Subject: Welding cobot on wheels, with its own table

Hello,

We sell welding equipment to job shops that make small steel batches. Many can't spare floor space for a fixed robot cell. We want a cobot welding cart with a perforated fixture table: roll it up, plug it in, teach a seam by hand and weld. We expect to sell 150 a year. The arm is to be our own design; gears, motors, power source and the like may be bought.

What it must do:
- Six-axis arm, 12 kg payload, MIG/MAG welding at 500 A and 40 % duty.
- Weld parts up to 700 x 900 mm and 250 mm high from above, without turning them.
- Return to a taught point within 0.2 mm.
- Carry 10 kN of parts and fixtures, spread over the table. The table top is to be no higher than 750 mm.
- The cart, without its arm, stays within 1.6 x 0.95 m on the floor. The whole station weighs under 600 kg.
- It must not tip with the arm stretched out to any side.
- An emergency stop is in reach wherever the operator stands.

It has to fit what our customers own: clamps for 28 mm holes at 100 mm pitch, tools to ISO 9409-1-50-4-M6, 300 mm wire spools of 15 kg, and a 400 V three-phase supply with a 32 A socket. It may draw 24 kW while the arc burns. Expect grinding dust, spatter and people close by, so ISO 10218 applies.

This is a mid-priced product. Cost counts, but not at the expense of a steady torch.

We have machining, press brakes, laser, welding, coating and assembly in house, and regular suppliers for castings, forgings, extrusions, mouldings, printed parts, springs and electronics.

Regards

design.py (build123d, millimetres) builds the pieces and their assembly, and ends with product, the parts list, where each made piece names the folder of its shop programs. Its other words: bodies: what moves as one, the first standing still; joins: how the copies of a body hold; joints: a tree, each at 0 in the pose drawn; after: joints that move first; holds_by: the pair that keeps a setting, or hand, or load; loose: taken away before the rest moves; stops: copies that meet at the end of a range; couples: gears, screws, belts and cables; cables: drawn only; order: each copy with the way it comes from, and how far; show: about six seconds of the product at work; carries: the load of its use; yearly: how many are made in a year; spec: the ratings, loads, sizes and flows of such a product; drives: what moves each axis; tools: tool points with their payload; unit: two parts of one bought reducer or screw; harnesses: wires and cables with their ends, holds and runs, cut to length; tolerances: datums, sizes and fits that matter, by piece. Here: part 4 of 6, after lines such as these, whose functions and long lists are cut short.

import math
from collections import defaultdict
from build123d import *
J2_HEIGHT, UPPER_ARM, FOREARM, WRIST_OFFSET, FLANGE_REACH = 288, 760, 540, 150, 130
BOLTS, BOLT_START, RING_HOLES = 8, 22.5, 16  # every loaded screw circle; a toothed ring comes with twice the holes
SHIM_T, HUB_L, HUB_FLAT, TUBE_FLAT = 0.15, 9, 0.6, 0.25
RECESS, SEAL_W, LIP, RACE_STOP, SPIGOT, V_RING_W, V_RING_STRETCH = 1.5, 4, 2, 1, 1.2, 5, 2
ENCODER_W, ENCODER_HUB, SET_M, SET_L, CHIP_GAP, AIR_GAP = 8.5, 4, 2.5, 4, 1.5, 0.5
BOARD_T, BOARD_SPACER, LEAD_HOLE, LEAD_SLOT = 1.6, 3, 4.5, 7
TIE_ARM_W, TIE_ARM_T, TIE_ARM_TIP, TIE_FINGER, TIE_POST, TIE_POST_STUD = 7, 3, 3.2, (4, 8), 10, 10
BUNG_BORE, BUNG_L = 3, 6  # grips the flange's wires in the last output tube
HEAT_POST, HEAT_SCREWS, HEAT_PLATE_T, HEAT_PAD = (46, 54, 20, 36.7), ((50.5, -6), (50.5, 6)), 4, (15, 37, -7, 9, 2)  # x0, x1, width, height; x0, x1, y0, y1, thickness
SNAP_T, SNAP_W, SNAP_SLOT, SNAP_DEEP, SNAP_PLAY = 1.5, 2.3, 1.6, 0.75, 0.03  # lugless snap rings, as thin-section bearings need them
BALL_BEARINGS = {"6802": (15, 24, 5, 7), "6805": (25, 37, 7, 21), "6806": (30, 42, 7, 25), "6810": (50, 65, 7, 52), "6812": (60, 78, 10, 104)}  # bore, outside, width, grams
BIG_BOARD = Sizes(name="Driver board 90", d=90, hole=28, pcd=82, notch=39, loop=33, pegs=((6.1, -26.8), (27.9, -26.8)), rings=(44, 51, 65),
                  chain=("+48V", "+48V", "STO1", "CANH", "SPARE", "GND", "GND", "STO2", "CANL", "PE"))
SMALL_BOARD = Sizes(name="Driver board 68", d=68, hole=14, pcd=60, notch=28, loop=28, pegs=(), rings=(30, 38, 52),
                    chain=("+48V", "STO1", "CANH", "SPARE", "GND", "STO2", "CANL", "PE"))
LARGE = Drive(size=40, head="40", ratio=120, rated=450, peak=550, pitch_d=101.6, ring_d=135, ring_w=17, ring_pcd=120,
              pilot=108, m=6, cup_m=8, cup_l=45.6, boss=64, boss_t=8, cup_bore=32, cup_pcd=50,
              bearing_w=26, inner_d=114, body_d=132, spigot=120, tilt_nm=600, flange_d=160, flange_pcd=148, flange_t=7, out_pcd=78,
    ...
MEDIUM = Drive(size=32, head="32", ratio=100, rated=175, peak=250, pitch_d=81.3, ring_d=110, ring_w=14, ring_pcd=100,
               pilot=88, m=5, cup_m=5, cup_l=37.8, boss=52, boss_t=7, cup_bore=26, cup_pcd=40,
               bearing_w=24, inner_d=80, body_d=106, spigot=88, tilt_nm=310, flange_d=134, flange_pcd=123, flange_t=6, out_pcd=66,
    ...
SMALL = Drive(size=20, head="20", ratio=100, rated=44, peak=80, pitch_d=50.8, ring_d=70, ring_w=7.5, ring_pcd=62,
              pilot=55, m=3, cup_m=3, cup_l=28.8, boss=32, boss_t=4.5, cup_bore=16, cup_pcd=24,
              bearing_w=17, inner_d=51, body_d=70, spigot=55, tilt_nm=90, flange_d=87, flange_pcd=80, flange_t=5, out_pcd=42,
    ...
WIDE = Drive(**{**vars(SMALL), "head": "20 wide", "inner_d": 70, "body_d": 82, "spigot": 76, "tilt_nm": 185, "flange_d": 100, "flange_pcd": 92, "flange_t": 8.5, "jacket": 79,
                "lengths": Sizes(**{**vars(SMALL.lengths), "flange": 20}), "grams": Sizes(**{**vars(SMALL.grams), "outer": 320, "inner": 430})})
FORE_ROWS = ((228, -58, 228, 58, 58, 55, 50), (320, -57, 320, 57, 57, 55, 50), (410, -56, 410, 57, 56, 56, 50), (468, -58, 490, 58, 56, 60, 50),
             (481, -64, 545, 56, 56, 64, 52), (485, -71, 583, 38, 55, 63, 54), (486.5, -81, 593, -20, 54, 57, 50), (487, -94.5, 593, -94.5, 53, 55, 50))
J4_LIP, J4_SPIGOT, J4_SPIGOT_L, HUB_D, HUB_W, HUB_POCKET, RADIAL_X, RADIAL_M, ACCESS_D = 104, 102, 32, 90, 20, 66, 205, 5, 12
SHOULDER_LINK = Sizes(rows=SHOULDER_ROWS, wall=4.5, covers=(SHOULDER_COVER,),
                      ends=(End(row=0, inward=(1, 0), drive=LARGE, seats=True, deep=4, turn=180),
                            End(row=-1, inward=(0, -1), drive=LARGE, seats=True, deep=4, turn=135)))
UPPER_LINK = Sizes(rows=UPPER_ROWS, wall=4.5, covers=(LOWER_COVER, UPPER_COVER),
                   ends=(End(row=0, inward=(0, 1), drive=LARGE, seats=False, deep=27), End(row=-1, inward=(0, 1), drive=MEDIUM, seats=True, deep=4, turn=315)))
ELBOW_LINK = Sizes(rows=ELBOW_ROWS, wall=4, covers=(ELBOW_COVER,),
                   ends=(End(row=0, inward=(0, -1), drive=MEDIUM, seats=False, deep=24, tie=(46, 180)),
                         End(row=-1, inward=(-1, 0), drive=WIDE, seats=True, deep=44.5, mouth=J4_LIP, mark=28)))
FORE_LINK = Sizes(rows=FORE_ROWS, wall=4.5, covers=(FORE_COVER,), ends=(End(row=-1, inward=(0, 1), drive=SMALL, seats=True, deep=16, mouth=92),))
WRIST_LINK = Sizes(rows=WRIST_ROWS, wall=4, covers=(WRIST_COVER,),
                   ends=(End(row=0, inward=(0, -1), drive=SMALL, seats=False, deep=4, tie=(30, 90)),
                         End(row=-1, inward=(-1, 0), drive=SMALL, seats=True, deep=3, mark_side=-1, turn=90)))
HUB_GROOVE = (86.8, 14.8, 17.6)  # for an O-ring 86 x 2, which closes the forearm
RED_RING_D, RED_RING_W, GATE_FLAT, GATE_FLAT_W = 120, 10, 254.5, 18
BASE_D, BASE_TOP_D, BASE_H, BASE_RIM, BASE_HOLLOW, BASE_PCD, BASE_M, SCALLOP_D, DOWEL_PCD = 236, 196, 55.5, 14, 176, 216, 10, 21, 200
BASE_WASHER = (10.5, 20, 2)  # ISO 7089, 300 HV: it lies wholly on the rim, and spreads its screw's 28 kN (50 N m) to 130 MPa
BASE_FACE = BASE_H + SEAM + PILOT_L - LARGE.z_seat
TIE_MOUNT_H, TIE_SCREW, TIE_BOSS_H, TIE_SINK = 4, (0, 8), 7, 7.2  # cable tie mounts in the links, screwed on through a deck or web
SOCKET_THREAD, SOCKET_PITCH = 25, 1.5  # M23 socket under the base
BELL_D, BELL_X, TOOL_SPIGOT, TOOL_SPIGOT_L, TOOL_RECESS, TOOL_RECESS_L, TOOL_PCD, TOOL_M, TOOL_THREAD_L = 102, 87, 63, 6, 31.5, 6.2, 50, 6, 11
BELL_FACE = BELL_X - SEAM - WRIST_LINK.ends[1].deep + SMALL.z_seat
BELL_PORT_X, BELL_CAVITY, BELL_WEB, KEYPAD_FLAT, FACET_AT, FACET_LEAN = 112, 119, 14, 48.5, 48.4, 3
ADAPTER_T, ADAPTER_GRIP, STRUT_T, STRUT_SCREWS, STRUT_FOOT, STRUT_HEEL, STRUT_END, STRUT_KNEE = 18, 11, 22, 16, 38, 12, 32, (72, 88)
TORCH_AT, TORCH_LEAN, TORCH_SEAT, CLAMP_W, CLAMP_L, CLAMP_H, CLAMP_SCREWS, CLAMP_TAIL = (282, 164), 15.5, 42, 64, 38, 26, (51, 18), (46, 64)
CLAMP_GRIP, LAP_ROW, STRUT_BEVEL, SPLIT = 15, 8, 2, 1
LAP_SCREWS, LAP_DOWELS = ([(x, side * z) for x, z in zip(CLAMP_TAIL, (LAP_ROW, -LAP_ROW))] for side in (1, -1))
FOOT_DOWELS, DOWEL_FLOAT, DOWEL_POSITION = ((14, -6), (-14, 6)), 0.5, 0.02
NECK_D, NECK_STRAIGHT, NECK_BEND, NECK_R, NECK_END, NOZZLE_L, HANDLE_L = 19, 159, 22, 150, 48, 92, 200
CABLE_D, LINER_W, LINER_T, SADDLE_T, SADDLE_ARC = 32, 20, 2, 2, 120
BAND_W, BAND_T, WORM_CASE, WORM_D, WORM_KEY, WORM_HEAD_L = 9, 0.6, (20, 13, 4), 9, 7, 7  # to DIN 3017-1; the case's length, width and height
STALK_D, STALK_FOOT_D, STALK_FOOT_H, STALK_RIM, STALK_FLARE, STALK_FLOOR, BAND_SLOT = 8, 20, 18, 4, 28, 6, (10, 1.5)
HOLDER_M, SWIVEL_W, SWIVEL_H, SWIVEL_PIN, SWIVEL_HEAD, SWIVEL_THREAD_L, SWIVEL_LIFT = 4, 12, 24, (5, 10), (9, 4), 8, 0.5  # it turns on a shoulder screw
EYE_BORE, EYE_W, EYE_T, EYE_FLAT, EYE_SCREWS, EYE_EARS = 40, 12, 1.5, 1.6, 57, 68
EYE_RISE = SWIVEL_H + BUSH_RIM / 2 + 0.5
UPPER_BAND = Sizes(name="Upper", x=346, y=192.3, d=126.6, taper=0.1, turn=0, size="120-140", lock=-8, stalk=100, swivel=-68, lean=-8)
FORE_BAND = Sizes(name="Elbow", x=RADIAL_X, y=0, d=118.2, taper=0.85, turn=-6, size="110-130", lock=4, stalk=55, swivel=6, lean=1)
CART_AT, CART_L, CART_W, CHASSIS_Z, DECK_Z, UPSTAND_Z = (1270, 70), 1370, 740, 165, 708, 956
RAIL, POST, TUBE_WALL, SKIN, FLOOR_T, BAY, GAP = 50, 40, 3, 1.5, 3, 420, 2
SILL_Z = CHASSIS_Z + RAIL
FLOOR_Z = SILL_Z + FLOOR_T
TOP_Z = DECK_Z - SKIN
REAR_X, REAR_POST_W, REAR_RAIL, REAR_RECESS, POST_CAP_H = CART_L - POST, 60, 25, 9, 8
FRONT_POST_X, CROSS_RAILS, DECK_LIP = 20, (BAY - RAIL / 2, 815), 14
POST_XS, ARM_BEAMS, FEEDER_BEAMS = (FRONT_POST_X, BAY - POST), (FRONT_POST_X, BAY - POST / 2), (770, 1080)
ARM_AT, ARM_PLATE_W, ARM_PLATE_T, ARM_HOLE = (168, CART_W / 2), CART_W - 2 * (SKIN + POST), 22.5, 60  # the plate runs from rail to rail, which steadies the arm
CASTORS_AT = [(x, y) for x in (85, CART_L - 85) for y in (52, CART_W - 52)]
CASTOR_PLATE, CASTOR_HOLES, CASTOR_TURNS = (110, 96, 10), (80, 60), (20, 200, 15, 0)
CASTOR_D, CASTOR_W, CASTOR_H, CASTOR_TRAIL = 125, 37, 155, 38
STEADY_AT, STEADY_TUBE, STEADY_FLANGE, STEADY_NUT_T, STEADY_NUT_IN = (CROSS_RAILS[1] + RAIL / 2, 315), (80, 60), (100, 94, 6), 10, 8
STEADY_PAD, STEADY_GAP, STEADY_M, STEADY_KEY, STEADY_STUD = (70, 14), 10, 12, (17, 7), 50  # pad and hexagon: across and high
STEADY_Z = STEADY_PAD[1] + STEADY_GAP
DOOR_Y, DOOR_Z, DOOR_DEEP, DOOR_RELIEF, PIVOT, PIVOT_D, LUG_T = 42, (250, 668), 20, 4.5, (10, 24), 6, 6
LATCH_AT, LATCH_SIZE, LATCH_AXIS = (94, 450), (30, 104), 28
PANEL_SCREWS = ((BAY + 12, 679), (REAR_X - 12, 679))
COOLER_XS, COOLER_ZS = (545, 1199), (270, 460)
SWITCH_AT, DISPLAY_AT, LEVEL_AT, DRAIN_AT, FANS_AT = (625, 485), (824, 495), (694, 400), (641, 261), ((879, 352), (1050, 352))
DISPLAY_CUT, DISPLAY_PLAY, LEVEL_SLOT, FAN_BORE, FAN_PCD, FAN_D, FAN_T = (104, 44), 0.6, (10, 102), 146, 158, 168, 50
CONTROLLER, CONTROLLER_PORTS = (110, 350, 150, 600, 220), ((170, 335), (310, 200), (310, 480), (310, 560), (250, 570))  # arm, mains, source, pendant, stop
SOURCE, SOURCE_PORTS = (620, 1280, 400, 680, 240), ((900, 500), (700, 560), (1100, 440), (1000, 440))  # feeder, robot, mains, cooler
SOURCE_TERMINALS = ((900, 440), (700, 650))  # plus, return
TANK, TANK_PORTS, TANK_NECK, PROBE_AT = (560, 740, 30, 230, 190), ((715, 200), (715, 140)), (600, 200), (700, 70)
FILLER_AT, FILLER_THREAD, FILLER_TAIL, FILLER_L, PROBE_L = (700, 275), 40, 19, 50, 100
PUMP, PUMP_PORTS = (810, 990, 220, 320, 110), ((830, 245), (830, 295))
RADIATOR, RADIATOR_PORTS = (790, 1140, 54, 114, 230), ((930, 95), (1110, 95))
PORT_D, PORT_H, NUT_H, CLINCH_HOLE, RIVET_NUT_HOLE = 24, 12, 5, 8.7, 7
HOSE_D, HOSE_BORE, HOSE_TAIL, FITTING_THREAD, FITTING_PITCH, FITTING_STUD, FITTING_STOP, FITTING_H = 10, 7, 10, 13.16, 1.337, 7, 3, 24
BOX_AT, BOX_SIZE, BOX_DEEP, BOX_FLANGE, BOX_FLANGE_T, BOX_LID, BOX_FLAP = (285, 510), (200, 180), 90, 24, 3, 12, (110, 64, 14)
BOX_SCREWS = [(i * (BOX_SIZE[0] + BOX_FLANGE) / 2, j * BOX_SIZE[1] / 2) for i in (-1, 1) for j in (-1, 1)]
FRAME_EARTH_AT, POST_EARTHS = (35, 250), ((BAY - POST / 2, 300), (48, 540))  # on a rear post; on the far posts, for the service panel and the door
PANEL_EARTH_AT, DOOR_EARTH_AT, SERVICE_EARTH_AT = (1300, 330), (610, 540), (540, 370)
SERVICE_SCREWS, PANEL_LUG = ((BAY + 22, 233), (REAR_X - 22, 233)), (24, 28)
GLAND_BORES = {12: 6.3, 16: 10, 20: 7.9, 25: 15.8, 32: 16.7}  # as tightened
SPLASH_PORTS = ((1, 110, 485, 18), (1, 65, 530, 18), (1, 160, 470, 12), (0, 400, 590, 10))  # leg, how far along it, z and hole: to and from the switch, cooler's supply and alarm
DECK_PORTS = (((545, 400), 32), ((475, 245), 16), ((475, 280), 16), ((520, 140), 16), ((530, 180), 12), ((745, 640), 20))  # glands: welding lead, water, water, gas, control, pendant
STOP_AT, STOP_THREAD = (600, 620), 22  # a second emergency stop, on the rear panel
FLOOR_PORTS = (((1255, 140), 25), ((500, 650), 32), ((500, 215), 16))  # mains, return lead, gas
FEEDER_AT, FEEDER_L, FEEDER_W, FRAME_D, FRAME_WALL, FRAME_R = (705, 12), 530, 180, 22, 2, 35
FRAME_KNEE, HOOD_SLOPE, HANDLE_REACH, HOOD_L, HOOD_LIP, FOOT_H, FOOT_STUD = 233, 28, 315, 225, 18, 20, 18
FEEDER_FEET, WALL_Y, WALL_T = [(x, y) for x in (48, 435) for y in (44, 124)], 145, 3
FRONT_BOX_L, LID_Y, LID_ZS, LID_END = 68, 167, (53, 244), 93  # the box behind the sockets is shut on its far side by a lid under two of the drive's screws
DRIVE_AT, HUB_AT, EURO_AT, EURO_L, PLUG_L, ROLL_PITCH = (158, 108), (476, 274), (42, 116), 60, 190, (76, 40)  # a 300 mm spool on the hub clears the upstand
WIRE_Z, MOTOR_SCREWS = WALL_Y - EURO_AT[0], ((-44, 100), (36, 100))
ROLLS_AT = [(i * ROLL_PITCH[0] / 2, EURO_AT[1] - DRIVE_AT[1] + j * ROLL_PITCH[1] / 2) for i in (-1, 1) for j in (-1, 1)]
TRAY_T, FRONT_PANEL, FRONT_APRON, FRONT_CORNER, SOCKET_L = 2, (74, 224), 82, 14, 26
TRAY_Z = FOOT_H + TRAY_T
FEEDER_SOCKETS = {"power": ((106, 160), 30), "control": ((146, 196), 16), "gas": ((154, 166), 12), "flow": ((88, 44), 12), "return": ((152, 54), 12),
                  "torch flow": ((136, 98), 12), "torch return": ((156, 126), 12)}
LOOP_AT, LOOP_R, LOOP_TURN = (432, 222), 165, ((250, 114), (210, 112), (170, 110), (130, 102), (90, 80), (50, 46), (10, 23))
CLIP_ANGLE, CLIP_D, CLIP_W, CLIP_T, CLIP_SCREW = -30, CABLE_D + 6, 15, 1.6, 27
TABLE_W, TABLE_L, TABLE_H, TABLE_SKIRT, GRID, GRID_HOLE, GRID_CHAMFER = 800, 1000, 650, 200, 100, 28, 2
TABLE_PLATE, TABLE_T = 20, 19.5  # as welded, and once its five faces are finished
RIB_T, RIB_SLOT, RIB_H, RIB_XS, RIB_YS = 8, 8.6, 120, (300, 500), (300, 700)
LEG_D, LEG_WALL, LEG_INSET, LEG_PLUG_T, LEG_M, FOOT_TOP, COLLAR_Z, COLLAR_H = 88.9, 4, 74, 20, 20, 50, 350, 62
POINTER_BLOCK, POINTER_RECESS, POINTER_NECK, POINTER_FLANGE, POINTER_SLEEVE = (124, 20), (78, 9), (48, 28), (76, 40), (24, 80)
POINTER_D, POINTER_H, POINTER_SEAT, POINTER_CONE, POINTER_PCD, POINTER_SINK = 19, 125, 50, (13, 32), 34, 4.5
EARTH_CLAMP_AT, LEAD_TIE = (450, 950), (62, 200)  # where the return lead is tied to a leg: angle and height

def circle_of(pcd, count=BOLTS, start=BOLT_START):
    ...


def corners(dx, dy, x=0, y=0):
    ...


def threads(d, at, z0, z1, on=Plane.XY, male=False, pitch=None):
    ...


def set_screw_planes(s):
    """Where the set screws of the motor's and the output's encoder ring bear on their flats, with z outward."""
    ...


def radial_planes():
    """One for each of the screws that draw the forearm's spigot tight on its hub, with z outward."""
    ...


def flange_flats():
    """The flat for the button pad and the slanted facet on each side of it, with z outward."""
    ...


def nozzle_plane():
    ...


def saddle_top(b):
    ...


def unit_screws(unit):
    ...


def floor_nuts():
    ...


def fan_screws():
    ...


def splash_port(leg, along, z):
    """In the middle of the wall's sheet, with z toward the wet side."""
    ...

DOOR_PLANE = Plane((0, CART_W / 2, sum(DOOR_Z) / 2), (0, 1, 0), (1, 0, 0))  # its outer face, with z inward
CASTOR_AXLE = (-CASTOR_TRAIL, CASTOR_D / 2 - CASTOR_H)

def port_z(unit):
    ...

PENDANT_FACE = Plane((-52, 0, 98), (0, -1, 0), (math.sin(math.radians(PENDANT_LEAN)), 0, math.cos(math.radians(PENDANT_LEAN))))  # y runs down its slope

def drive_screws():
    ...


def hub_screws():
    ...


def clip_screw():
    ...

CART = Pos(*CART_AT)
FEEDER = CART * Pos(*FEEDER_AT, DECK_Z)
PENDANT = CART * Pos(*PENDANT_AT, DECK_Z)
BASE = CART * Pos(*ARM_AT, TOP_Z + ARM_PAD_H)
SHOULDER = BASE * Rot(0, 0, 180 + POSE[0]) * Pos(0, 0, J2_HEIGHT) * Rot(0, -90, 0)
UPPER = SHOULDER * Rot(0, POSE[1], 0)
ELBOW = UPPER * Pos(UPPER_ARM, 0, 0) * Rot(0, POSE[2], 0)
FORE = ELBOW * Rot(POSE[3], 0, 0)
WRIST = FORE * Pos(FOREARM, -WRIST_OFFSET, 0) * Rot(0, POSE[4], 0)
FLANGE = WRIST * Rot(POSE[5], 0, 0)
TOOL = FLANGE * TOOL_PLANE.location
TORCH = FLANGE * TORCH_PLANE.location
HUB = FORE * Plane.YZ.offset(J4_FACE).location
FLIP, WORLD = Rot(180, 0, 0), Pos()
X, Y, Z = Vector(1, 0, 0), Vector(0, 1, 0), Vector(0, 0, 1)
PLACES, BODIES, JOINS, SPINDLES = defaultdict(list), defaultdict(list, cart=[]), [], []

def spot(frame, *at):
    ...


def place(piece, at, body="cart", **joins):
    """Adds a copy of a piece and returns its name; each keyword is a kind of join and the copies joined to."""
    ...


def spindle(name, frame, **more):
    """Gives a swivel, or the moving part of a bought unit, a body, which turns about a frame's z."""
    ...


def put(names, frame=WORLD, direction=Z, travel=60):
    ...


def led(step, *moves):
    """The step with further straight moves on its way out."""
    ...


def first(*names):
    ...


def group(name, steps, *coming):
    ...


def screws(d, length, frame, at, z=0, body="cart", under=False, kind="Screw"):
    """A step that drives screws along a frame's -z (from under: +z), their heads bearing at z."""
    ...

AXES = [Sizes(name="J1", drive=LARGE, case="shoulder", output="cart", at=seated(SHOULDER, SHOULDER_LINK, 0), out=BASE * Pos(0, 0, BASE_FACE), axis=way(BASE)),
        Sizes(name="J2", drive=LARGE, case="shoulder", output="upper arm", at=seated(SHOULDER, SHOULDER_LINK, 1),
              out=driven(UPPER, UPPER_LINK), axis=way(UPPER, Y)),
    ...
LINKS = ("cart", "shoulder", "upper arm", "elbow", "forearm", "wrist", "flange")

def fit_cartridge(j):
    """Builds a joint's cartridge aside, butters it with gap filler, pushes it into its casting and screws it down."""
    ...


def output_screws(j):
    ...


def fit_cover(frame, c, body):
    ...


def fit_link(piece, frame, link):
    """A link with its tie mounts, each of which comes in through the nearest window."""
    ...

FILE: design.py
def fit_arm():
    j1, j2, j3, j4, j5, j6 = AXES
    steps = [first(place("Shoulder", SHOULDER, "shoulder")), *fit_cartridge(j1), put(place("Base", BASE), BASE, -Z), output_screws(j1),
             put(place("Base socket", BASE * Pos(0, 0, BASE_FACE - LARGE.web)), BASE, -Z),
             *fit_cartridge(j2), *group("upper arm", fit_link("Upper arm", UPPER, UPPER_LINK), j2.at, -Z), output_screws(j2),
             *fit_cartridge(j3), *group("elbow", fit_link("Elbow", ELBOW, ELBOW_LINK), j3.at, -Z), output_screws(j3),
             *fit_cartridge(j4), put(place("Forearm hub", HUB, "forearm"), HUB), output_screws(j4),
             put(place("Hub O ring", HUB * Pos(0, 0, sum(HUB_GROOVE[1:]) / 2), "forearm"), HUB)]
    ring = place("Red ring", FORE * Plane.YZ.offset(FORE_ROWS[0][0] - RED_RING_W).location, "forearm", glue="Forearm-1")
    steps += group("forearm", [*fit_link("Forearm", FORE, FORE_LINK), put(ring, HUB, -Z)], HUB)
    steps += [screws(RADIAL_M, 16, FORE * on.location, [(0, 0)], J4_SPIGOT / 2 - 0.3, "forearm", kind="Sunk screw") for on in radial_planes()]
    flange = place("Tool flange", TOOL, "flange")
    pad, socket = TOOL * flange_flats()[0].location, TOOL * Pos(-BELL_D / 2, 0, BELL_PORT_X) * Rot(0, -90, 0)
    steps += [*fit_cartridge(j5), *group("wrist", fit_link("Wrist", WRIST, WRIST_LINK), j5.at, -Z), output_screws(j5),
              *fit_cartridge(j6), put(flange, TOOL), screws(SMALL.out_m, 20, TOOL, circle_of(SMALL.out_pcd), BELL_FACE + BELL_WEB, "flange"),
              put(place("Button pad", pad, "flange", glue=flange), pad), put(place("Tool socket", socket, "flange"), socket)]
    for frame, link, body in zip((SHOULDER, UPPER, ELBOW, FORE, WRIST), (SHOULDER_LINK, UPPER_LINK, ELBOW_LINK, FORE_LINK, WRIST_LINK), LINKS[1:]):
        for c in link.covers:
            steps += fit_cover(frame, c, body)
    dowels = [place("Dowel 8x24", BASE * Pos(x, y, -14), press="Arm plate-1") for x, y in circle_of(DOWEL_PCD, 2, 90)]
    steps = [put(dowels), *group("arm", steps)]
    for x, y in circle_of(BASE_PCD, 4, 45):
        steps += [led(put(place("Base washer", BASE * Pos(x, y, BASE_RIM)), travel=10), (2 * x, 2 * y, 0)),
                  led(screws(BASE_M, 35, BASE, [(x, y)], BASE_RIM + BASE_WASHER[2]), (2 * x, 2 * y, 0))]
    return steps


def band_frame(frame, b):
    """On a link's centre line, with z along the link and y toward the cable."""
    return frame * Pos(b.x, b.y) * Rot(b.turn, 0, 0) * Plane.YZ.location


def eye_frame(frame, b):
    """In the middle of a holder's eye, with z along the cable and y along the stalk."""
    return band_frame(frame, b) * Pos(0, saddle_top(b) + STALK_FLOOR + b.stalk + EYE_RISE) * Rot(0, b.swivel, 0)


def fit_holder(frame, b, body):
    at, eye, name = band_frame(frame, b), eye_frame(frame, b), b.name.lower()
    root, tip, across = at * Pos(0, saddle_top(b)) * Rot(-90, 0, 0), eye * Pos(0, -EYE_RISE) * Rot(-90, 0, 0), eye * Plane.YZ.location
    turning = spindle(f"{name} eye", tip, on=body)
    liner, saddle = place(f"{b.name} band liner", at, body, glue=body.capitalize() + "-1"), place(f"{b.name} saddle", at, body)
    foot = place("Stalk foot", root, body, weld=saddle)
    halves = [place("Eye half", eye * Rot(0, turn, 0), turning) for turn in (0, 180)]
    steps = [{"put": [liner], "in_place": "wound"},
             *group(f"{name} holder", [first(saddle), put(foot, root), put(place(f"{b.name} stalk", root * Pos(0, 0, STALK_FLOOR), body, weld=foot), root)], root),
             {"put": [place(f"{b.name} band", at, body, clamp=[saddle, liner])], "in_place": "threaded"},
             put(place("Eye swivel", tip, turning), tip), put(place("Shoulder screw", tip, body), tip),
             put(halves[0], eye, X), put(place("Glide bush", eye, turning), eye, -X), put(halves[1], eye, -X)]
    for (y, _), gap, length in zip(circle_of(EYE_SCREWS, 2, 0), (0, SWIVEL_W), (10, 20)):
        steps += [screws(HOLDER_M, length, across, [(y, 0)], gap / 2 + EYE_T, turning), put(place("Nut M4", across * Pos(y, 0, -gap / 2 - EYE_T) * FLIP, turning), across, -Z)]
    return steps


def fit_torch():
    face, across = TOOL * Pos(0, 0, FLANGE_REACH), TORCH * Plane.ZX.location * Rot(0, 0, 90)
    adapter, strut = place("Torch adapter", face, "flange"), place("Torch strut", FLANGE * Plane.XZ.location, "flange")
    bracket = [first(strut), put([place("Dowel 4x12", face * Pos(x, y, ADAPTER_T - 6), "flange", press=strut) for x, y in FOOT_DOWELS], face, -Z), put(adapter, face, -Z),
               put([place("Dowel 6x30", TORCH * Plane.XZ.location * Pos(x, z, -STRUT_T / 2), "flange", press=strut) for x, z in LAP_DOWELS], TORCH, Y),
               screws(6, 20, face, circle_of(STRUT_SCREWS, 2, 0), ADAPTER_T - ADAPTER_GRIP, "flange", True),
               put(place("Dowel 6x12", face * Pos(TOOL_PCD / 2, 0, -6), "flange", press=adapter), face, -Z)]
    torch = [place("Torch body", TORCH, "flange"), place("Torch neck", TORCH, "flange"), place("Torch nozzle", TORCH * nozzle_plane().location, "flange")]
    steps = [*group("torch bracket", bracket, face), screws(TOOL_M, 20, face, circle_of(TOOL_PCD, 4, 45), ADAPTER_GRIP, "flange"),
             put(place("Torch clamp", TORCH, "flange", clamp=torch[0]), TORCH, -Y), screws(6, 25, TORCH * Plane.XZ.location, LAP_SCREWS, 7 - STRUT_T / 2, "flange", True),
             put(torch, TORCH, Y), put(place("Torch clamp cap", TORCH * Rot(0, 0, 180), "flange", clamp=torch[0]), TORCH, Y),
             screws(4, 25, across, corners(*CLAMP_SCREWS), CLAMP_GRIP, "flange")]
    return [*steps, *fit_holder(UPPER, UPPER_BAND, "upper arm"), *fit_holder(ELBOW, FORE_BAND, "elbow")]


UPRIGHT, ACROSS = Rot(0, -90, 0), Rot(0, 0, 90)
SIDE = CART * Plane.XZ.location  # the cart's near side, with z outward
DOOR = CART * DOOR_PLANE.location
PIVOT_AT = (PIVOT[0], CART_W - DOOR_Y - GAP - PIVOT[1])
LATCH = CART * Plane.YZ.location * Pos(*LATCH_AT)
STOP = CART * Plane.YZ.location * Pos(*STOP_AT, REAR_X + REAR_RECESS + SKIN)
BOX = CART * Plane.YZ.location * Pos(*BOX_AT, REAR_X + REAR_RECESS + SKIN)
DECK_FITTINGS, WALL_GROMMETS, HOSE_FITTINGS = [], [], {}
DOOR_EARTH, SERVICE_EARTH = CART * Plane.YZ.location * Pos(*DOOR_EARTH_AT, SKIN), SIDE * Pos(*SERVICE_EARTH_AT, SKIN - CART_W)


def fit_cabinet():
    """The welded chassis, frame and skin."""
    low, high, sides = CHASSIS_Z + RAIL / 2, TOP_Z - POST / 2, (SKIN + POST / 2, CART_W - SKIN - POST / 2)
    near = place("Chassis rail", CART * Pos(0, RAIL / 2, low))
    cross = [place("Cross rail", CART * Pos(x + RAIL / 2, RAIL, low) * ACROSS, weld=near) for x in CROSS_RAILS]
    far = place("Chassis rail", CART * Pos(CART_L, CART_W - RAIL / 2, low) * Rot(0, 0, 180), weld=cross)
    ends = [place("Chassis end", CART * at, weld=[near, far]) for at in (Pos(RAIL / 2, CART_W, low) * Rot(0, 0, -90), Pos(CART_L - RAIL / 2, 0, low) * ACROSS)]
    pads = [place("Castor pad", CART * Pos(x, y, CASTOR_H), weld=rail)
            for (x, y), rail in zip([*CASTORS_AT, STEADY_AT], (near, far, near, far, cross[1]))]
    floor = place("Floor", CART * Pos(0, 0, SILL_Z), weld=[near, far, ends[0], *cross])
    posts = [[place("Post", CART * Pos(x + POST / 2, y, FLOOR_Z) * UPRIGHT, weld=floor) for x in POST_XS] for y in sides]
    rear = [place("Rear post", CART * Pos(REAR_X + POST / 2, y, SILL_Z) * UPRIGHT, weld=ends[1]) for y in (REAR_POST_W / 2, CART_W - REAR_POST_W / 2)]
    rails = [place("Top rail", CART * Pos(FRONT_POST_X, y, high), weld=[*pair, post]) for y, pair, post in zip(sides, posts, rear)]
    beams = [place("Beam", CART * Pos(x + POST / 2, SKIN + POST, high) * ACROSS, weld=rails) for x in (*ARM_BEAMS, *FEEDER_BEAMS)]
    plate = place("Arm plate", CART * Pos(*ARM_AT, TOP_Z - ARM_PLATE_T), weld=[*beams[:2], *rails])
    back = CART * Pos(REAR_X + REAR_RECESS, REAR_POST_W) * Plane.YZ.location
    shell = place("Front shell", CART, weld=[*posts[0], *posts[1]])
    lugs = [place("Door lug", CART * Pos(*PIVOT_AT, z), weld=shell) for z in (DOOR_Z[0] - LUG_T, DOOR_Z[1])]
    panel, deck = place("Rear panel", back * Pos(0, SILL_Z), weld=rear), place("Rear deck", CART * Pos(0, 0, TOP_Z), weld=rails)
    return [first(near), put(cross, WORLD, Y), put(far, WORLD, Y), put(ends[0], WORLD, -X), put(ends[1], WORLD, X), put(pads, WORLD, -Z),
            *group("floor", [first(floor), put([place("Clinch nut", CART * Pos(*at, SILL_Z) * FLIP, press=floor) for at in floor_nuts()], WORLD, -Z)]),
            put([*posts[0], *posts[1], *rear]),
            put(place("Splash wall", CART, weld=floor)),
            put(place("Door stop", CART * Plane.YZ.location * Pos(SKIN + POST, DOOR_Z[0] + 40, DOOR_DEEP), weld=posts[0][0]), WORLD, Y),
            put(rails), put([place("Panel lug", SIDE * Pos(x, SILL_Z, SKIN - CART_W), weld=far) for x, _ in SERVICE_SCREWS], WORLD, Y), put(beams), put(plate),
            *group("rear panel", [first(panel), put([place("Clinch nut", BOX * Pos(*at, -SKIN) * FLIP, press=panel) for at in BOX_SCREWS], BOX, -Z)], BOX),
            put(place("Upstand panel", back * Pos(0, DECK_Z), weld=rear), WORLD, X),
            put(place("Push rail", CART * Pos(REAR_X + REAR_RECESS + SKIN + REAR_RAIL / 2, REAR_POST_W, UPSTAND_Z - POST_CAP_H - REAR_RAIL / 2) * ACROSS,
                      weld=rear)),
            *group("front", [first(shell), put(lugs, WORLD, X)], WORLD, -X, BAY + 20),
            put(place("Front deck", CART * Pos(0, 0, TOP_Z), weld=[shell, *rails])),
            *group("rear deck", [first(deck), put(place("Clinch nut", CART * Pos(*clip_screw(), TOP_Z) * FLIP, press=deck), WORLD, -Z)]),
            led(put(place("Earth stud", CART * Plane.YZ.location * Pos(*FRAME_EARTH_AT, REAR_X) * FLIP, weld=rear[0]), WORLD, -X), -Y * 100),
            led(put([place("Earth stud", SIDE * Pos(*at, SKIN + POST - CART_W), weld=post) for at, post in zip(POST_EARTHS, posts[1][::-1])], WORLD, -Y), -X * 500),
            *(put([place("Rivet nut", SIDE * Pos(x, z, -y) * turn, stake=rail) for x, z in PANEL_SCREWS], SIDE * turn)
              for rail, y, turn in zip(rails, (SKIN, CART_W - SKIN), (WORLD, FLIP))),
            put([place("Post cap", CART * Pos(REAR_X + POST / 2, y, UPSTAND_Z - POST_CAP_H), press=post)
                 for y, post in zip((REAR_POST_W / 2, CART_W - REAR_POST_W / 2), rear)])]


def castor_frames():
    """Swivel and axle of each castor."""
    swivels = [CART * Pos(x, y, CASTOR_H) * Rot(0, 0, turn) for (x, y), turn in zip(CASTORS_AT, CASTOR_TURNS)]
    return [(at, at * Plane.XZ.location * Pos(*CASTOR_AXLE)) for at in swivels]


def side_way(at):
    """Out of the cabinet through the nearer open side."""
    return Y * (450 if at[1] > CART_W / 2 else -450)


def fit_unit(name, unit, out):
    return [{"put": [name], "path": [(0, 0, 45), tuple(out * 600)]}, led(screws(6, 12, CART, unit_screws(unit), FLOOR_Z + 3), Z * 280, out * 600)]


def fit_equipment():
    steps = []
    for k, (swivel, axle) in enumerate(castor_frames(), 1):
        at = Pos(swivel.position)
        castor = [place("Castor plate", at), place("Castor yoke", swivel, f"fork {k}"),
                  place("Castor wheel", axle, f"wheel {k}"), place("Castor tyre", axle, f"wheel {k}")]
        steps += [put(castor, WORLD, -Z), *(led({**screws(8, 12, at, [(x, y)], -3, under=True), "travel": 12.5}, (3 * x, 3 * y, 0))
                                            for x, y in corners(*CASTOR_HOLES))]
    steady, under = CART * Pos(*STEADY_AT), CASTOR_H - STEADY_FLANGE[2]
    post = place("Steady post", steady * Pos(0, 0, STEADY_Z) * UPRIGHT)
    parts = [first(post), put(place("Steady nut plate", steady * Pos(0, 0, STEADY_Z + STEADY_NUT_IN), weld=post), WORLD, -Z), put(place("Steady flange", steady * Pos(0, 0, under), weld=post))]
    steps += [*group("steady", parts, WORLD, -Y), screws(8, 16, steady, corners(*CASTOR_HOLES), under, under=True), put(place("Steady foot", steady), WORLD, -Z)]
    for at, d in FLOOR_PORTS:
        steps += [led(put(place(f"Gland M{d}", CART * Pos(*at, FLOOR_Z))), side_way(at)),
                  put(place(f"Panel nut M{d}", CART * Pos(*at, SILL_Z - NUT_H)), WORLD, -Z, 80)]
    for piece, at, d in [*((f"Gland M{d}", at, d) for at, d in DECK_PORTS), ("Filler neck", FILLER_AT, FILLER_THREAD)]:
        DECK_FITTINGS.append(place(piece, CART * Pos(*at, DECK_Z)))
        steps += [put(DECK_FITTINGS[-1]), led(put(place(f"Panel nut M{d}", CART * Pos(*at, TOP_Z - NUT_H)), WORLD, -Z), side_way(at))]
    for *at, d in SPLASH_PORTS:
        on = CART * splash_port(*at).location
        WALL_GROMMETS.append(place(f"Grommet {d}", on * Pos(0, 0, SKIN / 2), snap="Splash wall-1"))
        steps.append(led(put(WALL_GROMMETS[-1], on, Z, 30), -Y * 450))
    steps += [put(place("Filler cap", CART * Pos(*FILLER_AT, DECK_Z))), put(place("Cart stop", STOP), STOP),
              led(put(place(f"Panel nut M{STOP_THREAD}", STOP * Pos(0, 0, -SKIN - NUT_H)), STOP, -Z), Y * 300), led(put(place("Stop contacts", STOP), STOP, -Z), Y * 300)]
    steps += [put([place("Distribution box", BOX), place("Breaker flap", BOX)], BOX, Z, BOX_DEEP + 30), screws(6, 12, BOX, BOX_SCREWS, BOX_FLANGE_T)]
    for piece, unit, ports in (("Pump", PUMP, PUMP_PORTS), ("Radiator", RADIATOR, RADIATOR_PORTS), ("Tank", TANK, TANK_PORTS)):
        HOSE_FITTINGS[piece] = [place("Hose fitting", CART * Pos(*at, port_z(unit))) for at in ports]
        parts = [first(place(piece, CART)), put(HOSE_FITTINGS[piece])]
        if unit is TANK:
            parts.append(put(place("Temperature probe", CART * Pos(*PROBE_AT, FLOOR_Z + TANK[4])), travel=PROBE_L + 60))
        steps += [{"group": piece.lower(), "steps": parts}, *fit_unit("@" + piece.lower(), unit, -Y)]
    steps += fit_unit(place("Robot controller", CART), CONTROLLER, -X)
    panel, fans = place("Cooler panel", SIDE * Pos(0, 0, -SKIN)), [SIDE * Pos(*at, -SKIN) for at in FANS_AT]
    switch = SIDE * Pos(*SWITCH_AT)
    fitted = [first(panel), put(place("Earth stud", SIDE * Pos(*PANEL_EARTH_AT, -SKIN) * FLIP, weld=panel), SIDE, -Z),
              put(place("Main switch", switch), SIDE, -Z),
              put([place("Switch front", switch), place("Switch knob", switch,
                      spindle("main switch", switch, range=[0, 90], holds_by=["Switch front-1", "Switch knob-1"]))], SIDE),
              put(place("Thermostat", SIDE * Pos(*DISPLAY_AT)), SIDE, Z, 90), put(place("Thermostat frame", SIDE * Pos(*DISPLAY_AT)), SIDE, -Z, 90),
              *[put([place("Fan frame", at), place("Fan rotor", at, spindle(f"fan {k}", at))], SIDE, -Z) for k, at in enumerate(fans, 1)],
              put([place("Fan guard", SIDE * Pos(*at)) for at in FANS_AT], SIDE), screws(4, 10, SIDE, fan_screws(), 2, kind="Button screw")]
    steps += [*group("cooler panel", fitted, SIDE, Z, 120), screws(5, 12, SIDE, PANEL_SCREWS),
              screws(5, 10, SIDE, [(x, z) for x in COOLER_XS for z in COOLER_ZS], kind="Button screw"),
              put(place("Drain cap", SIDE * Pos(*DRAIN_AT)), SIDE)]
    return steps


def close_cabinet():
    far = SIDE * Pos(0, 0, -CART_W)
    door = [first(place("Door", DOOR, "door")), put(place("Earth stud", DOOR_EARTH, "door", weld="Door-1"), WORLD, X),
            put([place("Latch case", LATCH, "door"), place("Latch handle", LATCH * Pos(0, LATCH_AXIS), "latch")], WORLD, -X),
            put(place("Latch bracket", LATCH, "door"), WORLD, X)]
    panel = [first(place("Service panel", far)), put(place("Earth stud", SERVICE_EARTH, weld="Service panel-1"), WORLD, -Y)]
    pins = [place("Door pin", CART * Pos(*PIVOT_AT, z) * turn, press=f"Door lug-{k}")
            for k, z, turn in ((1, DOOR_Z[0] - LUG_T, WORLD), (2, DOOR_Z[1] + LUG_T, FLIP))]
    through_side = (X * 455, Y * 800)
    return [led(put(place("Door washer", CART * Pos(*PIVOT_AT, DOOR_Z[0])), WORLD, Z, 10), -X * 60), *group("door", door, WORLD, -X),
            led(put(pins[0], WORLD, Z, 290), *through_side), led(put(pins[1], WORLD, -Z, 120), *through_side),
            led(put(place("Latch tongue", LATCH * Pos(0, LATCH_AXIS), "latch"), WORLD, X, 20), (0, 20, 80), *through_side),
            *group("service panel", panel, WORLD, Y), screws(5, 12, far, PANEL_SCREWS, under=True), screws(5, 8, far, SERVICE_SCREWS, under=True)]


FEEDER_FRONT, FEEDER_PORTS = FEEDER * Plane.YZ.location, {}
FEEDER_WALL = FEEDER * Pos(0, WALL_Y) * Plane.XZ.location
EURO = FEEDER_FRONT * Pos(*EURO_AT, DRIVE_AT[0] - 88 - EURO_L)
CLIP = CART * Pos(*LOOP_AT, DECK_Z) * Rot(0, 0, CLIP_ANGLE) * Pos(LOOP_R, 0)


def fit_feeder():
    tray = place("Feeder tray", FEEDER * Pos(0, 0, FOOT_H))
    wall, front = place("Feeder wall", FEEDER_WALL * Pos(0, 0, -WALL_T), weld=tray), place("Feeder front", FEEDER_FRONT, weld=tray)
    handle = place("Feeder handle", FEEDER, weld=[tray, front])
    hood = place("Feeder hood", FEEDER * Pos(0, 0, FRAME_KNEE) * Rot(0, -HOOD_SLOPE, 0) * Pos(2, 0, FRAME_D / 2), weld=handle)
    at, hub = FEEDER_WALL * Pos(*DRIVE_AT), FEEDER_WALL * Pos(*HUB_AT)
    rolls = [place("Feed roll" if y < 0 else "Pressure roll", at * Pos(x, y, WIRE_Z), spindle(f"feed roll {k}", at * Pos(x, y, WIRE_Z)))
             for k, (x, y) in enumerate(ROLLS_AT, 1)]
    above, below = ([place("Lock nut", FEEDER * Pos(x, y, z) * turn) for x, y in FEEDER_FEET] for z, turn in ((TRAY_Z, WORLD), (-SKIN, FLIP)))
    sockets = [place({30: "Power socket", 16: "Control socket", 12: "Hose coupling"}[d], FEEDER_FRONT * Pos(*centre)) for centre, d in FEEDER_SOCKETS.values()]
    FEEDER_PORTS.update(zip(FEEDER_SOCKETS, sockets))
    middle = Vector(0, FRONT_PANEL[0] + LID_Y, TRAY_Z + FRONT_PANEL[1]) / 2
    nuts = [place(f"Panel nut M{d}", FEEDER_FRONT * Pos(*centre, WALL_T)) for centre, d in FEEDER_SOCKETS.values()]
    steps = [first(tray), put(place("Feeder skid", FEEDER, weld=[tray, handle])), put(wall), put(front), put(place("Feeder box", FEEDER_FRONT, weld=[tray, front])),
             put(handle, WORLD, Z, 220), put(hood),
             put([place("Feeder foot", FEEDER * Pos(*at)) for at in FEEDER_FEET], WORLD, -Z),
             *(led(put(nut, travel=40), Y * (300 if x < FRONT_BOX_L and y > FRONT_PANEL[0] else -300)) for nut, (x, y) in zip(above, FEEDER_FEET)),
             put(sockets, WORLD, -X), *(led(put(nut, WORLD, X, 20), middle - (0, y, z), Y * 300) for nut, ((y, z), _) in zip(nuts, FEEDER_SOCKETS.values())),
             led(put([place("Wire drive", at), place("Torch socket", EURO), place("Feed motor", at), *rolls], at, Z, 3), X * 20, Z * 8, -Y * 200),
             put([place("Spool axle", hub), place("Spool hub", hub, spindle("spool", hub))], at, Z, 160),
             led(put(place("Feeder lid", FEEDER), WORLD, X), Y * 200), screws(6, 16, FEEDER_WALL, drive_screws()[:2], -WALL_T - SKIN, under=True),
             screws(6, 12, FEEDER_WALL, drive_screws()[2:] + hub_screws(), -WALL_T, under=True)]
    return [*group("feeder", steps), led(put(below, WORLD, -Z, 70), -Y * 300), put(place("Torch plug", EURO), WORLD, -X),
            put(place("Loop clip", CLIP), travel=30), screws(6, 12, CART, [clip_screw()], DECK_Z + CLIP_T)]


def fit_source():
    """The source goes in once the distribution box is wired."""
    source = place("Welding source", CART)
    boots = [place("Terminal boot", CART * Pos(*at, FLOOR_Z + SOURCE[4] + SOCKET_L) * Rot(0, 0, 180), press=source) for at in SOURCE_TERMINALS]
    outside = place("Terminal boot", FEEDER_FRONT * Pos(*FEEDER_SOCKETS["power"][0], -SOCKET_L) * Rot(0, 0, -90) * FLIP, press=FEEDER_PORTS["power"])
    return [*fit_unit(source, SOURCE, Y), led(put(boots, travel=20), Y * 400), put(outside, WORLD, -X, 20)]


def fit_pendant():
    face = PENDANT * PENDANT_FACE.location
    pendant = [place("Pendant case", PENDANT, rests="Front deck-1"), place("Pendant bezel", face),
               place("Pendant screen", face), place("Stop button", face * Pos(0, 48, 8))]
    return [put(pendant)]


TIP = spot(TORCH * nozzle_plane().location, 0, 0, NOZZLE_L)
EARTH_CLAMP = Pos(*EARTH_CLAMP_AT, TABLE_H) * Rot(0, 0, -95)


def fit_table():
    under, hem = TABLE_H - TABLE_T, TABLE_H - TABLE_SKIRT

    def part(piece, at, **joins):
        return place(piece, at, "table", **joins)

    top = part("Table top", Pos(0, 0, under))
    long = [part("Long rib", Pos(x - RIB_T / 2, 0, under - RIB_H) * Plane.YZ.location, weld=top) for x in RIB_XS]
    short = [part("Short rib", Pos(0, y + RIB_T / 2, under - RIB_H) * Plane.XZ.location, weld=top) for y in RIB_YS]
    skirts = [part(piece, Pos(x, y, hem) * Rot(0, 0, turn) * Plane.XZ.location * Pos(0, 0, -TABLE_T), weld=[top, *ribs])
              for piece, x, y, turn, ribs in (("Short skirt", 0, 0, 0, long), ("Short skirt", TABLE_W, TABLE_L, 180, long),
                                              ("Long skirt", TABLE_W, 0, 90, short), ("Long skirt", 0, TABLE_L, 270, short))]
    steps = [first(top), put(long, WORLD, -Z), put(short, WORLD, -Z, 130), put(skirts[:2], WORLD, -Z, 200), put(skirts[2:], WORLD, -Z, 200)]
    places = corners(TABLE_W - 2 * LEG_INSET, TABLE_L - 2 * LEG_INSET, TABLE_W / 2, TABLE_L / 2)
    steps.append(put([part("Corner plate", Pos(x, y, hem), weld=[skirts[y > LEG_INSET], skirts[2 if x > LEG_INSET else 3]]) for x, y in places], WORLD, -Z))
    for k, (x, y) in enumerate(places, 1):
        leg = part("Leg", Pos(x, y, FOOT_TOP))
        parts = [first(leg), put(part("Leg plug", Pos(x, y, hem - LEG_PLUG_T), weld=leg)), put(part("Leg plug", Pos(x, y, FOOT_TOP), weld=leg), WORLD, -Z),
                 put(part("Leg stud", Pos(x, y, hem - LEG_PLUG_T))), {"put": [part("Leg collar", Pos(x, y, COLLAR_Z), glue=leg)], "in_place": "wound"},
                 put(part("Levelling foot", Pos(x, y)), WORLD, -Z)]
        steps += group(f"leg {k}", parts, WORLD, -Z)
    stand = Pos(*TIP[:2], TABLE_H)
    plate, foot = part("Pointer block", stand, rests=top), part("Pointer foot", stand * Pos(0, 0, POINTER_RECESS[1]))
    pointer = [first(plate), put(foot), screws(4, 12, stand, circle_of(POINTER_PCD, 2, 0), POINTER_SINK, "table", True),
               put(part("Pointer", stand * Pos(0, 0, POINTER_RECESS[1] + POINTER_SEAT), glue=foot))]
    return group("table", [*steps, *group("pointer", pointer), put(part("Earth clamp", EARTH_CLAMP, clamp=top))], WORLD, -X, 600)


ORDER = [*fit_cabinet(), *fit_feeder(), *fit_equipment(), *fit_source(), *fit_arm(), *fit_torch(), *fit_pendant(), *close_cabinet(), *fit_table()]


# ---------------------------------------------------------------- list of pieces
SILVER, GREY, RED, BLUE, NAVY = "#b9bdc3 paint", "#cdd1d6 paint", "#a5142b paint", "#0b54b8 paint", "#1b1d45 plastic"
CAST, ALU, STEEL, SHEET, PLATE = "aluminium A356", "aluminium 6061-T6", "mild steel S235", "steel DC01", "structural steel S355"


def made(material, finish, *names):
    return {name: {"folder": name.lower().replace(" ", "_"), "material": material, "finish": finish} for name in names}


def bought(what, material, finish, grams, threads=None):
    return {"bought": what, "material": material, "finish": finish, "grams": grams, **({"threads": threads} if threads else {})}


def panel_thread(d):
    return threads(d, [(0, 0)], 0, WALL_T + 9, male=True, pitch=1.5)


def port_threads(unit, ports):
    return threads(FITTING_THREAD, ports, port_z(unit), port_z(unit) - PORT_H, pitch=FITTING_PITCH)


def standoff(length, stud=4):
    return {f"Standoff {length}": bought(f"hexagon standoff M3 x {length}, male and female", "brass", "brass", length / 8,
                                         threads(3, [(0, 0)], 0, -stud, male=True) + threads(3, [(0, 0)], length, length - 7))}

def drive_pieces(s):
    n, g, scale = s.size, s.grams, s.size / 20
    gear = f"strain wave reducer, hollow cup set {n}, {s.ratio} to 1"
    roller = f"sealed crossed roller bearing for strain wave gears, {s.cup_bore} x {s.flange_d} x {s.bearing_w}, roller circle {s.inner_d}, tilting moment {s.tilt_nm} N m"
    encoder = f"dual absolute magnetic nonius encoder 18 bit, 5 V, SPI, bores {s.tube_end} and {s.tail}"
    motor_screw, output_screw = (threads(SET_M, [(0, 0)], d / 2 - on.origin.X, 0, on) for d, on in zip(s.board.rings[::-2], set_screw_planes(s)))
    motor = f"frameless torque motor {s.motor_d} x {s.stack}, bore {s.rotor_bore}, 48 V, {s.motor_nm} N m, {s.rpm} rpm"
    brake = f"hollow spring-applied brake {s.brake_nm} N m, 48 V, {s.brake_d} x {s.brake_w:g}, bore {s.tail} with a flat"
    tapped = threads(s.out_m, circle_of(s.out_pcd), 0, 2 * s.out_m) + threads(s.cup_m, circle_of(s.cup_pcd), s.bearing_w, s.bearing_w - 2.4 * s.cup_m)
    return {**made("aluminium 7075-T6", "aluminium", f"Torque sensor {s.head}"), **made("steel C45", "blackened steel", f"Output tube {n}"),
            **made("steel C45", "bright steel", f"Rotor shaft {n}"), **made(ALU, "aluminium", f"Stator carrier {n}", f"End shield {n}"),
            **made("PA12", "black plastic", f"Tie arm {s.board.d}"),
            f"Roller bearing outer {s.head}": bought(roller, "bearing steel", "bright steel", g.outer),
            f"Roller bearing inner {s.head}": bought(roller, "bearing steel", "bright steel", g.inner, tapped),
            f"Circular spline {n}": bought(gear, "ductile iron", "grey steel", g.ring), f"Flexspline {n}": bought(gear, "alloy steel", "bright steel", g.cup),
            f"Wave generator {n}": bought(gear, "bearing steel", "bright steel", g.cam),
            f"Friction shim {n}": bought(f"diamond-coated friction shim {s.cup_bore} x {s.boss} x {SHIM_T}, {BOLTS} holes",
                                         "spring steel", "nickel", 0.6 * scale ** 2),
            f"Stator {n}": bought(motor, "laminated silicon steel", "steel", 0.7 * g.stator),
            f"Windings {n}": bought(motor, "copper, potted", "copper", 0.3 * g.stator),
            f"Rotor {n}": bought(motor, "steel ring with neodymium magnets", "nickel", g.rotor),
            f"Brake {n}": bought(brake, "steel", "blackened steel", 0.9 * g.brake), f"Brake disc {n}": bought(brake, "steel", "steel", 0.1 * g.brake),
            f"Motor encoder ring {n}": bought(encoder, "steel with bonded ferrite", "blackened steel", 75 * scale ** 0.6, motor_screw),
            f"Output encoder ring {n}": bought(encoder, "steel with bonded ferrite", "blackened steel", 15 * scale, output_screw),
            f"Encoder head {n}": bought(encoder, "FR4", "green plastic", s.board.d / 6),
            f"Strain gauges {n}": {**bought(f"strain gauge foil band with two full shear bridges of 1000 ohm, for a {s.pilot + 2 * s.waist:g} mm sleeve",
                                            "polyimide", "#c98a2b plastic", 0.6 * scale), "flexible": True},
            f"Gap filler {n}": bought("soft two-part silicone gap filler, 2 W/m K", "silicone", "#d9a0b0 rubber", 4 * scale ** 2),
            **{f"{kind.capitalize()} snap ring {d}": {**bought(f"lugless {kind} snap ring {d} x {SNAP_T}", "spring steel", "blackened steel", d / 12), "flexible": True}
               for kind, d in (("shaft", s.large_bore), ("bore", s.large_d))},
            f"Lip seal {n}": bought(f"rotary shaft seal {s.cam_d} x {s.large_d} x {SEAL_W}, NBR", "rubber NBR", "black rubber", 3 * scale),
            f"V-ring {s.head}": bought(f"V-ring face seal {s.body_d}, NBR", "rubber NBR", "black rubber", 3 * scale),
            f"Cable sleeve {n}": bought(f"PTFE snap-in sleeve {s.bore} x 0.4", "PTFE", "white plastic", 4 * scale),
            **standoff(s.standoff),
            **{f"Bearing {name} {race}": bought(f"sealed ball bearing {name}-2RS", "bearing steel", "bright steel", BALL_BEARINGS[name][3] / 2)
               for name in (s.small, s.large) for race in ("inner", "outer")}}


COVERS = [c.name for link in (SHOULDER_LINK, UPPER_LINK, ELBOW_LINK, FORE_LINK, WRIST_LINK) for c in link.covers]
SCREW_STANDARDS = {"Screw": "ISO4762", "Button screw": "ISO7380", "Sunk screw": "ISO10642", "Set screw": "ISO4026"}
CASTOR = "braked machine castor 125 mm, polyurethane tread, 200 kg"
TORCH_UNIT = "water-cooled robot MIG torch 500 A, 22 degree neck"
WIRE_DRIVE = "four-roll wire drive on an insulating plate, with 24 V 80 W gear motor, central torch socket and gas valve, 2 to 24 m/min"
COOLER_CONTROL = "cooler controller 230 V with display, inputs for probe and flow switch, alarm contact and relays for pump and fans"
SPOOL_HUB = "braked spool hub 50 for 300 mm spools of 15 kg"
PENDANT_UNIT = "teach pendant 24 V with two-channel emergency stop and enabling switch"
CART_STOP = "latching mushroom emergency stop for a 22 mm hole, with two break contacts"
SWITCH = "rotary main switch 40 A 400 V, 3-pole, 22 mm hole, wired in an IP65 rear case"
DISTRIBUTOR = "flush distribution box 400 V, IP54, with glands, terminals, and breakers 32 A, 10 A and 6 A under a flap"
FAN, LOCK = "axial fan 168 x 50, 230 V 30 W", "flush cabinet latch 30 x 104 with long spindle and settable tongue"
PIECES = {
    **made(CAST, SILVER, "Base", "Shoulder", "Upper arm", "Elbow", "Forearm", "Wrist"), **made("PC-ABS V0", "#b0b6b8 paint", *COVERS),
    **made("foam", "black rubber", *(name + " gasket" for name in COVERS)),
    **made(ALU, "#b3203c anodised aluminium", "Red ring"), **made("FR4", "green", BIG_BOARD.name, SMALL_BOARD.name),
    **made(ALU, "aluminium", "Forearm hub", "Tool flange", "Torch adapter", "Torch strut", "Torch clamp", "Torch clamp cap", "Eye swivel", "Pointer foot"),
    **made("stainless steel 304", "stainless steel", "Upper saddle", "Elbow saddle", "Stalk foot", "Upper stalk", "Elbow stalk", "Eye half"),
    **made("stainless steel 303", "#85888a steel", "Pointer"),
    **drive_pieces(LARGE), **drive_pieces(MEDIUM), **drive_pieces(SMALL), **drive_pieces(WIDE), **made(ALU, "aluminium", "Heat post", "Heat plate"),
    **made(STEEL, RED, "Chassis rail", "Chassis end", "Cross rail", "Castor pad", "Leg", "Leg plug"), **made(STEEL, "black paint", "Steady post", "Steady flange", "Steady nut plate"),
    **made(STEEL, GREY, "Floor", "Post", "Top rail", "Beam", "Rear post", "Push rail", "Arm plate", "Door lug", "Door stop", "Panel lug"),
    **made(SHEET, GREY, "Front shell", "Front deck", "Rear deck", "Rear panel", "Splash wall", "Cooler panel", "Service panel", "Door"),
    **made(SHEET, "#77787d paint", "Upstand panel"),
    **made(STEEL, BLUE, "Feeder handle", "Feeder skid", "Feeder wall", "Feeder front"), **made(SHEET, BLUE, "Feeder tray", "Feeder hood", "Feeder box", "Feeder lid"),
    **made(PLATE, "#55544f steel", "Table top"), **made(PLATE, "#919c9d steel", "Short skirt", "Long skirt", "Long rib", "Short rib", "Corner plate"),
    **made("acetal (POM)", "white plastic", "Pointer block"), **made("PA12", "black plastic", "Glide bush"),
    "Earth stud": bought("M6 earth weld stud with toothed lock washer and nut", "mild steel", "copper", 6),
    "Tie mount": bought("cable tie mount with brass insert M3", "PA6", "white plastic", 1, threads(3, [TIE_SCREW], 0, TIE_BOSS_H)),
    "Heat pad": bought(f"soft self-adhesive silicone thermal pad {HEAT_PAD[1] - HEAT_PAD[0]} x {HEAT_PAD[3] - HEAT_PAD[2]} x {HEAT_PAD[4]}, 5 W/m K, 35 Shore 00",
                       "silicone", "#d9a0b0 rubber", 1),
    f"Spacer {BOARD_SPACER}": bought(f"round spacer 3.2 x 6 x {BOARD_SPACER}", "brass", "nickel", 0.5), **standoff(TIE_POST, TIE_POST_STUD),
    "Lead bung": bought(f"slit silicone cable bung 11.5 x {BUNG_BORE} x {BUNG_L}", "silicone", "black rubber", 0.7),
    "Base socket": bought("M23 panel socket, 12 poles, 9 A, with potted leads and its earth pin bonded to its shell", "brass", "nickel", 60,
                          threads(SOCKET_THREAD, [(0, 0)], 0, 4.8, male=True, pitch=SOCKET_PITCH)),
    "Tool socket": bought("M8 panel socket, 4 solder cups, with a shell that turns on its insert", "brass", "nickel", 6, threads(8, [(0, 0)], 0, -6, male=True, pitch=1)),
    "Button pad": bought("self-adhesive membrane keypad, free drive and teach", "PET", "#8d9296 plastic", 2),
    **{f"{b.name} band liner": bought(f"self-adhesive EPDM strip {LINER_W} x {LINER_T}, {math.pi * b.d:.0f} long", "rubber EPDM", "black rubber", 18)
       for b in (UPPER_BAND, FORE_BAND)},
    **{f"{b.name} band": {**bought(f"worm-drive hose clip {b.size} x {BAND_W} to DIN 3017, W4", "stainless steel", "stainless steel", 30), "flexible": True} for b in (UPPER_BAND, FORE_BAND)},
    "Shoulder screw": bought("shoulder screw 5 x 10, M4, 12.9", "alloy steel 12.9", "blackened steel", 4, threads(HOLDER_M, [(0, 0)], -2, -SWIVEL_THREAD_L, male=True)),
    "Torch body": bought(TORCH_UNIT, "PA6-GF30", "black plastic", 900), "Torch neck": bought(TORCH_UNIT, "stainless steel", "stainless steel", 580),
    "Torch nozzle": bought(TORCH_UNIT, "copper", "nickel", 120),
    "Torch plug": bought("central torch plug with union nut, two water tails and bend relief", "PA6", "black plastic", 300, threads(36, [(0, 0)], 0, -14, pitch=2)),
    "Castor plate": bought(CASTOR, "zinc steel", "blackened steel", 304), "Castor yoke": bought(CASTOR, "zinc steel", "blackened steel", 583),
    "Castor wheel": bought(CASTOR, "PA6", "grey plastic", 180), "Castor tyre": bought(CASTOR, "polyurethane", "black plastic", 178),
    "Steady foot": bought(f"swivel levelling foot M{STEADY_M} x {STEADY_STUD}, square base {STEADY_PAD[0]} with rubber pad, 500 kg", "steel", "black paint", 380,
                          threads(STEADY_M, [(0, 0)], STEADY_PAD[1] + STEADY_KEY[1], STEADY_PAD[1] + STEADY_KEY[1] + STEADY_STUD, male=True)),
    "Post cap": bought("domed ribbed plug for tube 60 x 40 x 3", "LDPE", "#cdd1d6 plastic", 20),
    "Latch case": bought(LOCK, "zinc", "chrome", 120), "Latch handle": bought(LOCK, "zinc", "chrome", 50),
    "Latch bracket": bought(LOCK, "zinc steel", "zinc steel", 30),
    "Latch tongue": bought(LOCK, "zinc steel", "zinc steel", 60), "Door washer": bought("nylon washer 6.4 x 12 x 2", "PA6", "white plastic", 0.2),
    **{f"Grommet {d}": bought(f"rubber grommet for a {d} mm hole", "rubber", "black rubber", d / 10) for *_, d in SPLASH_PORTS},
    **{f"Gland M{d}": bought(f"cable gland M{d} x 1.5", "PA6", "black plastic", d * d / 40, threads(d, [(0, 0)], 0, -9, male=True, pitch=1.5)) for d in GLAND_BORES},
    **{f"Panel nut M{d}": bought(f"lock nut M{d} x 1.5", "brass", "nickel", d / 2, threads(d, [(0, 0)], 0, NUT_H, pitch=1.5))
       for d in (*GLAND_BORES, 30, STOP_THREAD, FILLER_THREAD)},
    "Main switch": bought(SWITCH, "PA6 V0", "black plastic", 190), "Switch front": bought(SWITCH, "PA6 V0", "black plastic", 35),
    "Switch knob": bought(SWITCH, "PA6 V0", "black plastic", 15),
    "Thermostat": bought(COOLER_CONTROL, "ABS V0", "#39414d plastic", 220), "Thermostat frame": bought(COOLER_CONTROL, "ABS V0", "black plastic", 15),
    "Fan frame": bought(FAN, "die-cast aluminium", "black paint", 600, threads(4, circle_of(FAN_PCD, 2, 135), 0, -8)),
    "Fan rotor": bought(FAN, "PA6", "#23242e plastic", 300),
    "Fan guard": bought("wire finger guard 150", "steel", "chrome", 60),
    "Drain cap": bought("drain cap M20 x 1.5", "PP", "white plastic", 8, threads(20, [(0, 0)], 0, 10, pitch=1.5)),
    "Filler neck": bought(f"deck filler neck M{FILLER_THREAD} x 1.5 with {FILLER_TAIL} mm hose tail", "PA6", "black plastic", 25,
                          threads(FILLER_THREAD, [(0, 0)], 0, -12, male=True, pitch=1.5) + threads(FILLER_THREAD, [(0, 0)], 3, 13, male=True, pitch=1.5)),
    "Filler cap": bought(f"vented filler cap M{FILLER_THREAD} x 1.5", "PP", "#1f3fa8 plastic", 12, threads(FILLER_THREAD, [(0, 0)], 4, 13, pitch=1.5)),
    "Temperature probe": bought("screw-in NTC temperature probe M12 x 1.5 with lead", "brass", "nickel", 40, threads(12, [(0, 0)], 0, -10, male=True, pitch=1.5)),
    "Cart stop": bought(CART_STOP, "PA6", "#d0281e plastic", 28, threads(STOP_THREAD, [(0, 0)], 0, -13, male=True, pitch=1.5)),
    "Stop contacts": bought(CART_STOP, "PA6", "grey plastic", 28),
    "Robot controller": bought("robot controller 230 V with 48 V 1500 W supply, 10 A breaker, brake chopper and safety relay", "steel", "dark grey paint", 15000),
    "Welding source": bought("inverter MIG/MAG source 400 V three-phase, 500 A at 40%", "steel", "#20303f paint", 30000),
    "Distribution box": bought(DISTRIBUTOR, "steel", "light grey paint", 2800), "Breaker flap": bought(DISTRIBUTOR, "PC", "clear", 27),
    "Tank": bought("coolant tank 6.5 l with filler tail, sight tube, drain and brass inserts", "HDPE", "#d9d9a8 plastic", 1100,
                   threads(5, [(COOLER_XS[0], z) for z in COOLER_ZS], -SKIN, -SKIN - 12, Plane.XZ) + threads(20, [DRAIN_AT], 0, 10, Plane.XZ, True, 1.5)
                   + threads(12, [PROBE_AT], FLOOR_Z + TANK[4], FLOOR_Z + TANK[4] - 12, pitch=1.5) + port_threads(TANK, TANK_PORTS)),
    "Pump": bought("coolant pump 230 V 180 W with flow switch, 5 l/min, 4.2 bar", "aluminium", "black paint", 4500, port_threads(PUMP, PUMP_PORTS)),
    "Radiator": bought("finned radiator 1.5 kW", "aluminium", "blackened steel", 2400,
                       threads(5, [(COOLER_XS[1], z) for z in COOLER_ZS], -SKIN, -SKIN - 12, Plane.XZ) + port_threads(RADIATOR, RADIATOR_PORTS)),
    "Pendant case": bought(PENDANT_UNIT, "ABS", "#24252a plastic", 700), "Pendant bezel": bought(PENDANT_UNIT, "ABS", "#d4d5d2 plastic", 150),
    "Pendant screen": bought(PENDANT_UNIT, "PC", "black plastic", 120), "Stop button": bought(PENDANT_UNIT, "PA6", "#d0281e plastic", 30),
    "Wire drive": bought(WIRE_DRIVE, "aluminium", "aluminium", 2200, threads(6, corners(150, 80), 0, 12)),
    "Feed motor": bought(WIRE_DRIVE, "steel", "black paint", 2300, threads(6, MOTOR_SCREWS, 0, 12)),
    "Feed roll": bought(WIRE_DRIVE, "steel", "bright steel", 110),
    "Pressure roll": bought(WIRE_DRIVE, "steel", "#a8353c paint", 110),
    "Torch socket": bought(WIRE_DRIVE, "brass", "brass", 300, threads(36, [(0, 0)], 0, -12, male=True, pitch=2)),
    "Spool hub": bought(SPOOL_HUB, "PA6", "black plastic", 250), "Spool axle": bought(SPOOL_HUB, "steel", "zinc steel", 430, threads(6, circle_of(36, 2, 0), 0, 12)),
    "Power socket": bought("insulated welding panel terminal M10, 500 A", "brass", "#9c1f3c plastic", 150, panel_thread(30)),
    "Control socket": bought("M12 panel socket, 4 poles", "brass", "nickel", 20, panel_thread(16)),
    "Hose coupling": bought(f"bulkhead quick coupling with nipple, tails and ear clamps for {HOSE_D}x{HOSE_BORE} hose", "brass", "brass", 35, panel_thread(12)),
    "Hose fitting": bought(f"straight push-in fitting G1/4 with seal, for {HOSE_D} mm hose, water to 10 bar", "brass", "nickel", 28,
                           threads(FITTING_THREAD, [(0, 0)], 0, -FITTING_STUD, male=True, pitch=FITTING_PITCH)),
    "Terminal boot": bought("angled insulating boot with crimp lug and bolt M10, for 120 mm2 welding lead", "rubber EPDM", "#9c1f3c rubber", 110),
    "Loop clip": bought(f"rubber-lined P-clip {CABLE_D} x {CLIP_W} to DIN 3016", "steel", "blackened steel", 24),
    "Feeder foot": bought("rubber buffer mount 25 x 20 M6, two studs 18 mm", "rubber", "black rubber", 30,
                          threads(6, [(0, 0)], 0, -FOOT_STUD, male=True) + threads(6, [(0, 0)], FOOT_H, FOOT_H + FOOT_STUD, male=True)),
    "Levelling foot": bought("levelling foot 93, M20 x 50, 10 kN, with lock nut and cover", "steel", NAVY, 800,
                             threads(LEG_M, [(0, 0)], FOOT_TOP, FOOT_TOP + 50, male=True)),
    "Leg stud": bought("stud M20 x 40", "steel", "zinc steel", 85, threads(LEG_M, [(0, 0)], 0, 40, male=True)),
    "Leg collar": bought("self-adhesive PVC guard tape, 62 wide", "PVC", NAVY, 30),
    "Earth clamp": bought("welding return clamp for 28 mm table holes, 500 A", "brass", "black paint", 400),
    "Rivet nut": {**bought("countersunk blind rivet nut M5, sheet 1.5-4, steel", "zinc steel", "zinc steel", 1.7, threads(5, [(0, 0)], -4.5, -10)), "set": True},
    "Clinch nut": {"bought": "CLINCH M6"}, "Lock nut": {"bought": "ISO7040 M6"}, "Nut M4": {"bought": "ISO4032 M4"},
    "Base washer": {"bought": f"ISO7089 M{BASE_M}", "finish": "blackened steel"},
    "Door pin": bought("hinge pin 6 x 12 with head, grooved over the half at its tip", "steel", "zinc steel", 4),
    "Hub O ring": {"bought": "ORING 86x2", "material": "rubber NBR"},
    **{name: {"bought": name.replace("Dowel", "ISO2338")} for name in PLACES if name.startswith("Dowel")},
